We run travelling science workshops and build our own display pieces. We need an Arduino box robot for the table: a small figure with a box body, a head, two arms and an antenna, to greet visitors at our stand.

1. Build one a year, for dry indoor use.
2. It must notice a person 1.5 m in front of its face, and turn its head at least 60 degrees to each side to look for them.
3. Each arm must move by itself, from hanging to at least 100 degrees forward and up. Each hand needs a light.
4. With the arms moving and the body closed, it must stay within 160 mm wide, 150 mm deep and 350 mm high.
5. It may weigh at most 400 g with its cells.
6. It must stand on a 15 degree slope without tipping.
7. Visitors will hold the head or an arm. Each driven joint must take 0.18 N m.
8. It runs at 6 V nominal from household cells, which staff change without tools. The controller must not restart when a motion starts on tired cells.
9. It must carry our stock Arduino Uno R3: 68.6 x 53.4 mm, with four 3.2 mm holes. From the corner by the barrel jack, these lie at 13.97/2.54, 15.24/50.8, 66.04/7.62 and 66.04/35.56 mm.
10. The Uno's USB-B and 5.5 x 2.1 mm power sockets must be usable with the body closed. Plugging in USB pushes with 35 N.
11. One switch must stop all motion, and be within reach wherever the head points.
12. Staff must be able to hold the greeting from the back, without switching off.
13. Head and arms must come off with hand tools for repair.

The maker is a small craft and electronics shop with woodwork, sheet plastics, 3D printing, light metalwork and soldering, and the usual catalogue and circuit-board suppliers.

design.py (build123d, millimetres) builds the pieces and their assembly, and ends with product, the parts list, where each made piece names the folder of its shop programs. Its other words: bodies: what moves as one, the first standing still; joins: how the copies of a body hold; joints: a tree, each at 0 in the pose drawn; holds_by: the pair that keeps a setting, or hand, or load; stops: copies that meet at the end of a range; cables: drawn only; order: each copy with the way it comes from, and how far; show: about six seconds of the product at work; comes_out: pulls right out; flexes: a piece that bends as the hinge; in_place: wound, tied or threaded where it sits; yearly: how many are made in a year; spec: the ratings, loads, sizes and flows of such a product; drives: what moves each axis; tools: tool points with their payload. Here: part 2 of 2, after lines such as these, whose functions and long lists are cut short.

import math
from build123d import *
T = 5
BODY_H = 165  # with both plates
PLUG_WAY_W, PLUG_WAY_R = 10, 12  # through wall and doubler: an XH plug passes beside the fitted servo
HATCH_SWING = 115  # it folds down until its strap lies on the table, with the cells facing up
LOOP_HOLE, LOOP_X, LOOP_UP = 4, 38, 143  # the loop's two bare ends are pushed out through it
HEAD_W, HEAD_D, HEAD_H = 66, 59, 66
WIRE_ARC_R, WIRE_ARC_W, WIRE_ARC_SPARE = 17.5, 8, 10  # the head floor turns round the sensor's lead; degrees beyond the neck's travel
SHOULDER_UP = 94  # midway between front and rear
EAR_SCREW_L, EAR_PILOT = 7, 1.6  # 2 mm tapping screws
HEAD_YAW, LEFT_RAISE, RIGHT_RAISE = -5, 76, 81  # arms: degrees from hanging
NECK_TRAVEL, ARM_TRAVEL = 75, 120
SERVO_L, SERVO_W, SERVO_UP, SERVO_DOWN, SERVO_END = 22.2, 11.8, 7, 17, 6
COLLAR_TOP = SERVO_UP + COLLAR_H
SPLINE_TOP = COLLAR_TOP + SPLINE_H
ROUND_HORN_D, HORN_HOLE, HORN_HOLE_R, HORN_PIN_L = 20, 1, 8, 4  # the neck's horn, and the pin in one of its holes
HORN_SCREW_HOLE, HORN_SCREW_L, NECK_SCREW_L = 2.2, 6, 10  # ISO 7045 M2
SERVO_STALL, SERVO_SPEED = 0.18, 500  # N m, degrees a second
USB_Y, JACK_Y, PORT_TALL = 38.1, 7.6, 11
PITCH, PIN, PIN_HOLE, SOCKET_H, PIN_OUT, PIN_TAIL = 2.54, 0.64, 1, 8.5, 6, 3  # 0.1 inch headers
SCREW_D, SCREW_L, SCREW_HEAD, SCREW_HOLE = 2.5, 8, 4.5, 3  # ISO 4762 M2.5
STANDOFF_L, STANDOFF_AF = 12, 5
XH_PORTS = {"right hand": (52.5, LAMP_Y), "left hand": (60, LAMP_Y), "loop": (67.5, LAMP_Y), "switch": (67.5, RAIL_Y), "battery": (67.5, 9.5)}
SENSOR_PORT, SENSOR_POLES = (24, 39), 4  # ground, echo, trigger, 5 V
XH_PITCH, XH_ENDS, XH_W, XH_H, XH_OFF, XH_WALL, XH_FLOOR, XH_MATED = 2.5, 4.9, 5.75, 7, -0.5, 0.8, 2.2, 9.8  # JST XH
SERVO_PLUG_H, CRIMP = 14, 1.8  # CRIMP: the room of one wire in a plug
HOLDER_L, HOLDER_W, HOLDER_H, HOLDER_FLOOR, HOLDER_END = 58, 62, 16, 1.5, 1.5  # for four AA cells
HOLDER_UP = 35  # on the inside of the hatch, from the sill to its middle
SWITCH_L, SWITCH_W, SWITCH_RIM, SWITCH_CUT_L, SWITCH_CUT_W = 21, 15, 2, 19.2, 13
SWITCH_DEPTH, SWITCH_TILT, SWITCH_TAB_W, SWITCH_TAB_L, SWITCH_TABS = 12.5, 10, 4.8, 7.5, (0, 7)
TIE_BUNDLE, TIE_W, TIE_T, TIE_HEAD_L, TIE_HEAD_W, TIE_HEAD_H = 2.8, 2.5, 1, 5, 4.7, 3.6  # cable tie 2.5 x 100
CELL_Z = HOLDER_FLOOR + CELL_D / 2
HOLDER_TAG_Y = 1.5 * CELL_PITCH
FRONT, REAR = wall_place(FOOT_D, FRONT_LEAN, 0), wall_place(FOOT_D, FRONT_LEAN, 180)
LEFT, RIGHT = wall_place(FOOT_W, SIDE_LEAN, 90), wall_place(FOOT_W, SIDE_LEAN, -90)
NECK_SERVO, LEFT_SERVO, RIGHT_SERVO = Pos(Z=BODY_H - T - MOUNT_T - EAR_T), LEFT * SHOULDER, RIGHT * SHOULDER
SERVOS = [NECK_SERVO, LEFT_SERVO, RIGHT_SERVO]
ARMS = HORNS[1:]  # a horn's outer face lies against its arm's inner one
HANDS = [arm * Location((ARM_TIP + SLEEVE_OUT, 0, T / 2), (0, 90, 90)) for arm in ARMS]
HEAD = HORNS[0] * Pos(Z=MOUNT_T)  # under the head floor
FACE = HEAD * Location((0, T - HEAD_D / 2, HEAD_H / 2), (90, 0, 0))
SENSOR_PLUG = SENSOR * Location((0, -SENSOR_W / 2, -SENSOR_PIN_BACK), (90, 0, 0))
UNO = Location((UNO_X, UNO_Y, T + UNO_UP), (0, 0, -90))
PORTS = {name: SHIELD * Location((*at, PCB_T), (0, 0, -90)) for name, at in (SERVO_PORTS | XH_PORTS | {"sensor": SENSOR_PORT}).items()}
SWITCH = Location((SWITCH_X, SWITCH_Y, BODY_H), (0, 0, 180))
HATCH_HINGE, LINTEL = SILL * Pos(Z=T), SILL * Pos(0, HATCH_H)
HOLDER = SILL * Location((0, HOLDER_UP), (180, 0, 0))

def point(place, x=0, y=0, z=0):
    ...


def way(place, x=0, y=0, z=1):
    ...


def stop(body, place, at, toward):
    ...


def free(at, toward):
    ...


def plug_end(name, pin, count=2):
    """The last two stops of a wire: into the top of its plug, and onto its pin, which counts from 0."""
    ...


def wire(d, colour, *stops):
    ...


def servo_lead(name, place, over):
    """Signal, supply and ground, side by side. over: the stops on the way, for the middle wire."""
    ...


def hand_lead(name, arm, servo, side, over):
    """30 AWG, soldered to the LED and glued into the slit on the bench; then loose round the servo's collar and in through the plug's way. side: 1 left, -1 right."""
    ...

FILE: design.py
def sensor_lead():
    """28 AWG, with a plug at each end. It stands still in the neck opening while the head floor's arc passes round it, and draws on a slack loop below."""
    leads = []
    for pin, colour in enumerate(("black", "yellow", "white", "red")):
        place = (SENSOR_POLES - 1) / 2 - pin
        x = 1.1 * place
        leads.append(wire(1, colour,
                          *[stop("head", SENSOR_PLUG, (place * PITCH, 0, z), (0, 0, 1)) for z in (PIN_OUT, SERVO_PLUG_H)],
                          free((x, -WIRE_ARC_R, point(HEAD, z=T)[2]), (0, 0, -1)),
                          free((x, -WIRE_ARC_R, BODY_H - 2 * T), (0, 0, -1)),
                          free((x - 16, -24, BODY_H - 38), (0, 0, -1)),
                          free((x + 6, -22, 88), (0.8, 0.3, -1)),
                          free((x + 44, -2, 72), (0, 1, -0.3)),
                          free((1.5 * x + 43, 24, 60), (0, 1, -0.8)), *plug_end("sensor", pin, SENSOR_POLES)))
    return leads


def battery_lead(pin, colour, side):
    """Glued down the hatch beside the holder, then over the sill in a loop that lets the hatch fold down."""
    x, low = HOLDER_L / 2 + 3 + 2 * pin, HOLDER_UP - 3
    return wire(1.5, colour, stop("hatch", HOLDER, (HOLDER_L / 2 + 1.5, side * HOLDER_TAG_Y, CELL_Z), (0.3, 1, 0)),
                *([stop("hatch", HOLDER, (x, 0, 1), (0, 1, 0))] if side < 0 else []),
                stop("hatch", HOLDER, (x, low, CELL_Z + 1), (0, 1, 0.4)),
                free((-34 - 3 * pin, 22, 22 - 2 * pin), (0, -1, -0.3)), free((-14 - 3 * pin, -14 - 2 * pin, 38), (0.5, -0.2, 1)),
                free((4, -13.5 - 2 * pin, 55 + 2 * pin), (1, 0, 0)), *plug_end("battery", pin))


def loop_lead(pin, colour, outside):
    """Out through a cable tie and the rear wall to the tip of the loop, where the two are twisted together."""
    up = LOOP_UP + 0.7 - 1.4 * pin
    return wire(1.3, colour, *[free(at, (0, 0, 1)) for _, at, _ in plug_end("loop", pin)[::-1]],
                free((-5, -28 - 2 * pin, 82), (-1, 0, 1)), free((-30, -18, 122 - 2.5 * pin), (-0.3, 1, 0.8)),
                stop("body", REAR, (LOOP_X, up, -TIE_HEAD_W), (0, 0, 1)), stop("body", REAR, (LOOP_X, up, T), (0, 0, 1)),
                *[free(*at) for at in outside])


# Supply rails
#   6 V, 2.3 A peak: four AA cells (6.4 V fresh) > battery plug > 2 A resettable fuse > rocker switch > MOSFET against reversed cells > 470 uF > three servo headers.
#     The program starts one servo at a time, which takes half-used cells (5 V, 1.2 ohm) down to 4.2 V.
#     It ends a joint's pulses 2 s after its move starts, so that a held servo isn't driven on.
#   7.8 V, 0.1 A: from the 6 V rail by a step-up converter to the Uno's VIN. It works down to 2 V; three stalled servos on spent cells (4.6 V, 1.4 ohm) leave it 2.8 V.
#   5 V, 0.1 A: the Uno's own regulator, for itself, the lamps and the sensor. Above 6.6 V on VIN the Uno shuts off its USB supply,
#     and the converter's diode keeps USB and jack off the servos and the cells.
#   The rocker switch is the stop: it cuts all three drives. All grounds join on the distribution board.
# Loads and inputs
#   Neck servo D6, left shoulder D9, right shoulder D10, each through 1 kilohm: 0.7 A stalled, driver and potentiometer in each case; orange, red and brown leads.
#   Hand LEDs D4 (left), D5: 13 mA at most, through 220 ohm each; red and black pairs.
#   Range sensor: 5 V, 15 mA, trigger D11 (white), echo D12 (yellow); the four-wire lead through the neck.
#   Rear loop: the run link, from D2 through 1 kilohm to ground.
CABLES = [
    battery_lead(0, "red", 1), battery_lead(1, "black", -1),
    *[wire(1.5, "red", stop("body", SWITCH, (x, 0, -SWITCH_DEPTH - SWITCH_TAB_L), (0, 0, -1)),
           free((15 - 3 * pin, 20, 122), (-0.2, -0.8, -1)), free((15 - 3 * pin, -6, 76), (0.3, -0.3, -1)), *plug_end("switch", pin))
      for pin, x in enumerate(SWITCH_TABS)],
    *servo_lead("neck", NECK_SERVO, [((17, 0, 128), (0, 0, -1)), ((19, 0, 86), (0, 0, -1))]),
    *servo_lead("left", LEFT_SERVO, [((32, 13, 75), (-0.6, 1, -0.7))]),
    *servo_lead("right", RIGHT_SERVO, [((-20, 14, 74), (1, 0.5, 0)), ((12, 30, 71), (1, 0.2, -0.3))]),
    *hand_lead("left hand", ARMS[0], LEFT_SERVO, 1, [((25, 18, 92), (0, 0.2, -1)), ((42, 19, 78), (0.6, -0.5, -0.6)), ((41, -3, 59), (-0.4, -0.5, -1))]),
    *hand_lead("right hand", ARMS[1], RIGHT_SERVO, -1, [((-20, 12, 91), (0.6, -0.2, -1)), ((18, -5, 61), (1, 0, -0.2))]),
    *sensor_lead(),
    loop_lead(0, "#b0705c", [((-48, 59, 158), (-1, 0, 0.5)), ((-63, 59, 162.5), (-1, 0, 0)), ((-69, 59, 160.5), (-0.8, 0, -0.6))]),
    loop_lead(1, "#4a5a9c", [((-50, 59, 149), (-1, 0, 0.6)), ((-60, 59, 155.5), (-1, 0, 0.5)), ((-69, 59, 160), (-1, 0, 0.5))]),
]

BLUE, GREEN, BLACK = "#2a96d8 paint", "#02746f plastic", "black plastic"
SERVO = "SG90 micro servo 9 g, plastic gears, 4.8 to 6 V, 0.18 N m"
ROCKER = "KCD1 rocker switch, on-off, 21 x 15, 6 A"
RANGER = "HC-SR04 ultrasonic range sensor module, 5 V, 15 mA"
SERVO_HEADER = "pin header strip 1x3, 2.54 mm pitch, 3 A"
HOLDER_NAME = "battery holder 4 x AA, 62 x 58 x 16, leads, 6 V"


def made(name, material="foam", finish=BLUE, **more):
    return {name: {"folder": name.lower().replace(" ", "_"), "material": material, "finish": finish, **more}}


def bought(name, what, material, finish, grams, **more):
    return {name: {"bought": what, "material": material, "finish": finish, "grams": grams, **more}}


def copies(name, count):
    return [f"{name}-{k + 1}" for k in range(count)]


def put(names, source=(0, 0, 1), travel=30):
    return {"put": names if isinstance(names, list) else [names], "from": list(source), "travel": travel}


def servo_steps(n, mount, place):
    """Each servo is screwed to its plate on the bench, and the two are glued in with the collar pushed home in its seat."""
    under = way(place, z=-1)
    return [{"group": f"servo {n}", "steps": [{"put": [mount]}, put([f"Servo case-{n}", f"Servo output-{n}"], under), put(EAR_SCREWS[2 * n - 2:2 * n], under)]},
            put(f"@servo {n}", under)]


def side_group(n, side):
    return {"group": f"{side} side", "steps": [{"put": [f"Side wall-{n}"]}, *servo_steps(n + 1, f"Shoulder doubler-{n}", SERVOS[n])]}


def moves(*places):
    """Straight moves from the first point through the others."""
    return [[round(b - a, 3) for a, b in zip(start, end)] for start, end in zip(places, places[1:])]


def arm_steps(n, side, sign):
    """The hand's plug goes in through the shoulder, beside the servo, and the arm follows it."""
    outward, forward, beside = way(SERVOS[n]), way(HANDS[n - 1]), sign * (SERVO_W / 2 + PLUG_WAY_R) / 2
    plug, lifted = (point(PORTS[f"{side} hand"], y=XH_OFF + XH_WALL / 2, z=(XH_FLOOR + XH_MATED) / 2 + up) for up in (0, 20))
    return [{"put": [LEAD_PLUGS[f"{side} hand"]], "path": moves(plug, lifted, point(SERVOS[n], 0, beside, -2 * SERVO_DOWN), point(SERVOS[n], 0, beside, 50))},
            {"group": f"{side} hand", "steps": [{"put": [f"{side.title()} arm-1"]}, put(f"Arm plate-{n}", way(SERVOS[n], z=-1)), put(f"Arm horn-{n}", way(SERVOS[n], z=-1)),
                                                put(f"Arm washer-{n}", outward), put(f"LED sleeve-{n}", forward), put(f"Hand LED-{n}", forward),
                                                {"put": [f"Hand glue bead-{n}"], "in_place": "poured"}]},
            put(f"@{side} hand", outward), put(f"Horn screw-{n}", outward)]


AXES = ("neck", "left shoulder", "right shoulder")
EAR_SCREWS = copies("Ear screw", 6)
STACKING = [*copies("Eight-pin header", 2), "Six-pin header-1", "Ten-pin header-1"]
LEAD_SOCKETS = [*copies("Lead socket", len(XH_PORTS)), "Sensor lead socket-1"]
LEAD_PLUGS = dict(zip(XH_PORTS, copies("Lead plug", len(XH_PORTS)))) | {"sensor": "Sensor lead plug-1"}
SENSOR_PARTS = ["Range sensor-1", *copies("Transducer", 2), *copies("Transducer mesh", 2)]
HOLDER_PARTS = ["Battery holder-1", *copies("Cell contact", 4)]
HEAD_WALLS = ["Face-1", *copies("Head side", 2), "Head back-1"]
NECK_WAY = [point(SENSOR_PLUG, z=z) for z in (0, PIN_OUT + 1)] + [(0, -WIRE_ARC_R, z) for z in (point(SENSOR_PLUG, z=PIN_OUT + 1)[2], SHOULDER_UP + T)]
# Hot glue, and cyanoacrylate between plastics; sticker, mouth, tape hinge, hook pad and strap bring their own adhesive
GLUED = {
    "Base plate-1": ["Front wall-1", "Side wall-1", "Side wall-2", "Rear wall-1", "Base glue bead-1", "Controller deck-1"],
    "Top plate-1": ["Front wall-1", "Side wall-1", "Side wall-2", "Rear wall-1", "Neck block-1", "Switch housing-1"],
    "Front wall-1": ["Side wall-1", "Side wall-2", "Chest sticker-1", "Base glue bead-1"],
    "Rear wall-1": ["Side wall-1", "Side wall-2", "Door stop-1", "Hook pad-1"],
    "Tape hinge-1": ["Rear wall-1", "Hatch-1"],
    "Hatch-1": ["Battery holder-1", "Loop pad-1"],
    "Shoulder doubler-1": ["Side wall-1"],
    "Shoulder doubler-2": ["Side wall-2"],
    "Neck pad-1": ["Neck horn-1", "Horn pin-1", "Head floor-1"],
    "Head floor-1": [*HEAD_WALLS, "Head glue bead-1"],
    "Roof plug-1": ["Head roof-1", "Antenna pin-1"],
    "Antenna glue bead-1": ["Antenna-1", "Antenna pin-1"],
    "Face-1": ["Head side-1", "Head side-2", "Mouth-1", "Eye frame-1", "Head glue bead-1"],
    "Head back-1": ["Head side-1", "Head side-2"],
    "Eye frame-1": ["Transducer-1", "Transducer-2"],
    "Left arm-1": ["Arm plate-1", "LED sleeve-1", "Hand glue bead-1"],
    "Right arm-1": ["Arm plate-2", "LED sleeve-2", "Hand glue bead-2"],
    **{f"Arm plate-{n}": [f"Arm horn-{n}", f"Arm washer-{n}"] for n in (1, 2)},
    **{f"LED sleeve-{n}": [f"Hand LED-{n}"] for n in (1, 2)},
}

product = {
    "name": "Arduino box robot",
    "yearly": 1,
    "pieces": {
        **made("Base plate"), **made("Front wall"), **made("Side wall"), **made("Rear wall"), **made("Top plate"), **made("Hatch"),
        **made("Head floor"), **made("Face"), **made("Head side"), **made("Head back"), **made("Head roof"),
        **made("Left arm", folder="arm"), **made("Right arm", folder="arm"), **made("Arm plate", "ABS"), **made("Arm washer", "ABS"),
        **made("Neck block", "ABS", BLACK, folder="shoulder_doubler"), **made("Shoulder doubler", "ABS", BLACK),
        **made("Neck pad", "ABS", BLACK), **made("Controller deck", "ABS", BLACK),
        **made("Door stop", finish="black foam"), **made("Eye frame", finish="black foam"), **made("Roof plug", finish="black foam"),
        **made("Chest sticker", "PET", GREEN), **made("Mouth", "PET", "#156848 plastic"),
        **made("Tape hinge", "fabric", "#2a96d8 fabric", flexible=True),
        **made("Antenna", "PVC", "#0f5cb6 plastic"),  # soft tube, which keeps its bends only on its core
        **made("Antenna core", "mild steel S235", "steel"),
        **made("Distribution board", "FR4", "green"),
        # The beads are laid hot from a glue gun
        **bought("Base glue bead", "hot-melt glue, EVA resin, from a 7 mm stick", "EVA resin", "#c8d4dc plastic", 1.1),
        **bought("Head glue bead", "hot-melt glue, EVA resin, from a 7 mm stick, short bead", "EVA resin", "#c8d4dc plastic", 0.6),
        **bought("Hand glue bead", "hot-melt glue, EVA resin, from a 7 mm stick, one drop", "EVA resin", "#a8d4ec plastic", 0.02),
        **bought("Antenna glue bead", "hot-melt glue, EVA resin, from a 7 mm stick, one plug", "EVA resin", "#7c8894 plastic", 0.03),
        **bought("Antenna pin", "opened split pin ISO1234 2 x 25, zinc-plated steel", "mild steel", "zinc steel", 0.6, flexible=True),
        **bought("Servo case", SERVO, "PC", "#14246e plastic", 8.4),
        **bought("Servo output", SERVO, "acetal (POM)", "white plastic", 0.3,
                 threads=[{"male": False, "d": 2, "pitch": 0.4, "from": [0, 0, SPLINE_TOP], "to": [0, 0, SPLINE_TOP - 5]}]),
        **bought("Arm horn", "double-arm horn for a 4.8 mm spline of 21 teeth, one arm clipped", "PA6", "white plastic", 0.3),
        **bought("Neck horn", "round horn, 20 mm, for a 4.8 mm spline of 21 teeth", "PA6", "white plastic", 0.6),
        "Horn screw": {"bought": f"ISO7045 M2x{HORN_SCREW_L}"},
        "Neck screw": {"bought": f"ISO7045 M2x{NECK_SCREW_L}"},
        "Horn pin": {"bought": f"ISO2338 {HORN_HOLE}x{HORN_PIN_L}"},
        "Ear screw": {"bought": f"TAPPING 2x{EAR_SCREW_L}"},
        **bought("Range sensor", RANGER, "FR4", "#1c4f9c plastic", 4.5), **bought("Transducer", RANGER, "aluminium", "aluminium", 1.98),
        **bought("Transducer mesh", RANGER, "PET", "#1c222c plastic", 0.02),
        "Hand LED": {"bought": "LED 3", "finish": "#95e5d0 plastic"},
        **bought("LED sleeve", "adhesive-lined heat-shrink sleeve 4 x 7", "polyolefin", "black plastic", 0.04),
        **bought("Controller", "Arduino Uno R3 module, 5 V, 16 MHz", "FR4", "#0b6f8a plastic", 25),
        **bought("Standoff", "nylon standoff M2.5 x 12, female-female, 5 across flats", "PA6", "white plastic", 0.23,
                 threads=[{"male": False, "d": SCREW_D, "pitch": 0.45, "from": [0, 0, 0], "to": [0, 0, STANDOFF_L]}]),
        "Deck screw": {"bought": "ISO4762 M2.5x8"},
        "Board screw": {"bought": "ISO4762 M2.5x8"},
        **bought("Eight-pin header", "pin header strip 1x8, 2.54 mm pitch", "PBT-GF30", "black plastic", 0.5),
        **bought("Six-pin header", "pin header strip 1x6, 2.54 mm pitch", "PBT-GF30", "black plastic", 0.4),
        **bought("Ten-pin header", "pin header strip 1x10, 2.54 mm pitch", "PBT-GF30", "black plastic", 0.6),
        **bought("Servo header", SERVO_HEADER, "PBT-GF30", "black plastic", 0.06), **bought("Servo pin", SERVO_HEADER, "brass", "gold", 0.04),
        **bought("Servo plug", "JR connector, 3 poles, with 250 mm of lead", "PA6", "black plastic", 1.8),
        **bought("Lead socket", "JST XH board socket B2B-XH-A, 2 poles, 3 A", "PA6", "white plastic", 0.3),
        **bought("Lead plug", "JST XH connector XHP-2, 3 A, with 300 mm of lead", "PA6", "white plastic", 1.5),
        **bought("Sensor lead socket", "JST XH board socket B4B-XH-A, 4 poles, 3 A", "PA6", "white plastic", 0.5),
        **bought("Sensor lead plug", "JST XH connector XHP-4, 3 A, with 250 mm of lead", "PA6", "white plastic", 2.5),
        **bought("Sensor plug", "crimp connector 1x4, 2.54 mm pitch", "PA6", "black plastic", 0.5),
        **bought("Battery holder", HOLDER_NAME, "ABS", "black plastic", 15),
        **bought("Cell contact", HOLDER_NAME, "spring steel", "nickel", 0.7, flexible=True),
        "Cell": {"bought": "CELL AA", "finish": "#b87333 paint", "grams": 23},
        **bought("Hook pad", "self-adhesive hook tape, 20 wide", "PA6", "black plastic", 0.1),
        **bought("Loop pad", "loop tape, 20 wide, self-adhesive at one end", "nylon fabric", "black fabric", 0.4, flexible=True),
        **bought("Switch housing", ROCKER, "pa66", "black plastic", 2.8),
        **bought("Switch rocker", ROCKER, "pa66", "black plastic", 0.9),
        **bought("Cable tie", "cable tie, nylon, 2.5 wide, closed on 2.8", "pa66", "white plastic", 0.1),
    },
    "bodies": {
        "body": ["Base plate-1"],
        "head": ["Servo output-1", "Neck horn-1", "Horn pin-1", "Neck screw-1", "Neck pad-1", "Head floor-1", *HEAD_WALLS,
                 "Head glue bead-1", "Mouth-1", "Eye frame-1", *SENSOR_PARTS, "Sensor plug-1"],
        "roof": ["Head roof-1", "Roof plug-1", "Antenna-1", "Antenna core-1", "Antenna pin-1", "Antenna glue bead-1"],
        **{f"{side} arm": [f"Servo output-{n + 1}", f"{side.title()} arm-1",
                           *[f"{name}-{n}" for name in ("Arm horn", "Arm plate", "Arm washer", "Horn screw", "LED sleeve", "Hand LED", "Hand glue bead")]]
           for n, side in ((1, "left"), (2, "right"))},
        "hatch": ["Hatch-1", "Loop pad-1", *HOLDER_PARTS, *copies("Cell", 4)],
        "rocker": ["Switch rocker-1"],
    },
    "joins": [
        *[[a, b, "glue"] for a, others in GLUED.items() for b in others],
        # A horn is a push fit on its spline, which carries the torque, and its screw keeps it on
        *[[horn, output, "press"] for horn, output in zip(["Neck horn-1", *copies("Arm horn", 2)], copies("Servo output", 3))],
        *[[name, "Distribution board-1", "solder"] for name in STACKING + copies("Servo pin", 9) + LEAD_SOCKETS],
        # Headers and plugs are held by their spring contacts, and pull off by hand
        *[[name, "Controller-1", "press"] for name in STACKING],
        *[[f"Servo plug-{k // 3 + 1}", pin, "press"] for k, pin in enumerate(copies("Servo pin", 9))],
        *[[plug, socket, "press"] for plug, socket in zip(LEAD_PLUGS.values(), LEAD_SOCKETS)],
        ["Sensor plug-1", "Range sensor-1", "press"],
        *[[cell, "Battery holder-1", "snap"] for cell in copies("Cell", 4)],
    ],
    "joints": [
        {"name": "neck", "type": "hinge", "on": "body", "moves": "head", "at": point(NECK_SERVO, z=COLLAR_TOP), "axis": [0, 0, 1],
         "range": [-NECK_TRAVEL - HEAD_YAW, NECK_TRAVEL - HEAD_YAW]},
        {"name": "left shoulder", "type": "hinge", "on": "body", "moves": "left arm", "at": point(LEFT_SERVO, z=COLLAR_TOP), "axis": way(LEFT, z=-1),
         "range": [-LEFT_RAISE, ARM_TRAVEL - LEFT_RAISE]},
        {"name": "right shoulder", "type": "hinge", "on": "body", "moves": "right arm", "at": point(RIGHT_SERVO, z=COLLAR_TOP), "axis": way(RIGHT),
         "range": [-RIGHT_RAISE, ARM_TRAVEL - RIGHT_RAISE]},
        # The cells' weight lays the hatch against its stop, and the strap keeps it there; open, it lies on the table
        {"name": "hatch", "type": "hinge", "on": "body", "moves": "hatch", "at": point(HATCH_HINGE), "axis": [-1, 0, 0],
         "range": [0, HATCH_SWING], "flexes": "Tape hinge-1", "holds_by": ["Loop pad-1", "Hook pad-1"]},
        {"name": "roof", "type": "slide", "on": "head", "moves": "roof", "at": point(HEAD, z=HEAD_H), "axis": [0, 0, 1],
         "range": [0, 2 * T], "comes_out": True, "holds_by": ["Roof plug-1", "Head side-1"]},
        {"name": "power", "type": "hinge", "on": "body", "moves": "rocker", "at": point(SWITCH, z=SWITCH_RIM / 2), "axis": way(SWITCH, 0, 1, 0),
         "range": [0, 2 * SWITCH_TILT], "holds_by": ["Switch housing-1", "Switch rocker-1"]},  # the switch's own detent
    ],
    "stops": [{"joint": "hatch", "at": 0, "between": ["Hatch-1", "Door stop-1"]}, {"joint": "roof", "at": 0, "between": ["Head roof-1", "Head side-1"]}],
    "drives": [{"joint": joint, "by": [f"Servo case-{n}", f"Servo output-{n}"], "rated": round(SERVO_STALL / 3, 2), "peak": SERVO_STALL, "speed": SERVO_SPEED, "brake": False}
               for n, joint in enumerate(AXES, 1)],
    "tools": [{"on": f"Hand LED-{n}", "at": point(hand, z=5), "payload_kg": 0} for n, hand in enumerate(HANDS, 1)],  # the hands carry only their lamps
    "cables": CABLES,
    "order": [
        {"put": ["Base plate-1"]},
        {"group": "deck", "steps": [{"put": ["Controller deck-1"]}, put(copies("Standoff", 4)), put(copies("Deck screw", 4), (0, 0, -1))]},
        put("@deck"), put("Controller-1"), put(copies("Board screw", 4)),
        {"group": "shield", "steps": [{"put": ["Distribution board-1"]}, put(STACKING, (0, 0, -1)), put(copies("Servo header", 3) + copies("Servo pin", 9) + LEAD_SOCKETS)]},
        put("@shield"),
        # The shell is glued up lying on its left side, with all edges flush, and its top plate squares it
        {"group": "shell", "steps": [
            side_group(1, "left"), {"put": ["@left side"]},
            {"group": "rear", "steps": [{"put": ["Rear wall-1"]}, put("Door stop-1", way(REAR, z=-1)), put("Hook pad-1", way(REAR))]},
            put("Front wall-1", way(LEFT, z=-1)), put("@rear", way(LEFT, z=-1)),
            side_group(2, "right"), put("@right side", way(RIGHT), 50),
            {"group": "top", "steps": [{"put": ["Top plate-1"]}, *servo_steps(1, "Neck block-1", NECK_SERVO), put(["Switch housing-1", "Switch rocker-1"])]},
            put("@top", travel=40)]},
        {"put": ["@shell"], "path": [[0, 8, 0], [0, 0, 60]]},  # down behind the Uno's sockets, and forward against the deck
        {"group": "neck", "steps": [{"put": ["Head floor-1"]}, put("Neck pad-1", (0, 0, -1)), put("Horn pin-1", (0, 0, -1)), put("Neck horn-1", (0, 0, -1))]},
        {"group": "face", "steps": [{"put": ["Face-1"]}, put("Eye frame-1", way(FACE, z=-1)), put(SENSOR_PARTS, way(FACE, z=-1))]},
        {"group": "head", "steps": [{"put": ["@neck"]}, put("@face"), put("Head back-1"), put("Head side-1", way(HEAD, 1, 0, 0)), put("Head side-2", way(HEAD, -1, 0, 0))]},
        put("@head"), put("Neck screw-1", travel=70),  # each horn goes on with its servo at mid travel
        {"put": ["Sensor plug-1"], "path": [*moves(*NECK_WAY), [0, 100, 0]]},  # in by the hatch's opening, and up through the neck
        {"group": "antenna", "steps": [{"put": ["Antenna-1"]}, put("Antenna pin-1", (0, 0, -1)), {"put": ["Antenna core-1"], "in_place": "threaded"}]},
        {"group": "roof", "steps": [{"put": ["Head roof-1"]}, put("Roof plug-1", (0, 0, -1)), put("@antenna"), {"put": ["Antenna glue bead-1"], "in_place": "poured"}]},
        put("@roof"),
        *arm_steps(1, "left", 1), *arm_steps(2, "right", -1),
        {"put": copies("Servo plug", 3) + [LEAD_PLUGS[name] for name in ("loop", "switch", "battery", "sensor")], "path": [[0, 0, 25], [-12, 0, 0], [0, 100, 0]]},
        {"put": ["Cable tie-1"], "in_place": "tied"},
        {"group": "hatch", "steps": [{"put": ["Hatch-1"]}, put(HOLDER_PARTS, way(HOLDER)), put(copies("Cell", 4), way(HOLDER)), put("Loop pad-1", way(REAR))]},
        put("@hatch", way(REAR), 40), put("Tape hinge-1", way(REAR)),
        {"put": ["Base glue bead-1", "Head glue bead-1"], "in_place": "poured"},
        put("Chest sticker-1", way(FRONT)), put("Mouth-1", way(FACE)),
    ],
    "show": [
        {"move": {"power": 2 * SWITCH_TILT}, "seconds": 0.2},
        {"move": {"neck": 65}, "seconds": 0.6},
        {"move": {"neck": -55}, "seconds": 1},
        {"move": {"neck": 0}, "seconds": 0.5},
        {"light": True, "seconds": 0.2},
        *[{"move": {f"{side} shoulder": angle}, "seconds": seconds}
          for side, raised in (("left", LEFT_RAISE), ("right", RIGHT_RAISE))
          for angle, seconds in ((5 - raised, 0.5), (ARM_TRAVEL - raised, 0.7), (0, 0.3), (ARM_TRAVEL - raised, 0.3), (0, 0.3))],
    ],
    "spec": {"grams": 305, "volts": 6, "size": [None, None, 315],
             "loads": [*[{"joint": joint, "newton_metres": SERVO_STALL} for joint in AXES],
                       {"on": "Controller-1", "newtons": 35, "way": [0, -1, 0], "at": point(UNO, 0, USB_Y, PORT_TALL / 2)}]},  # a USB-B plug going in
}
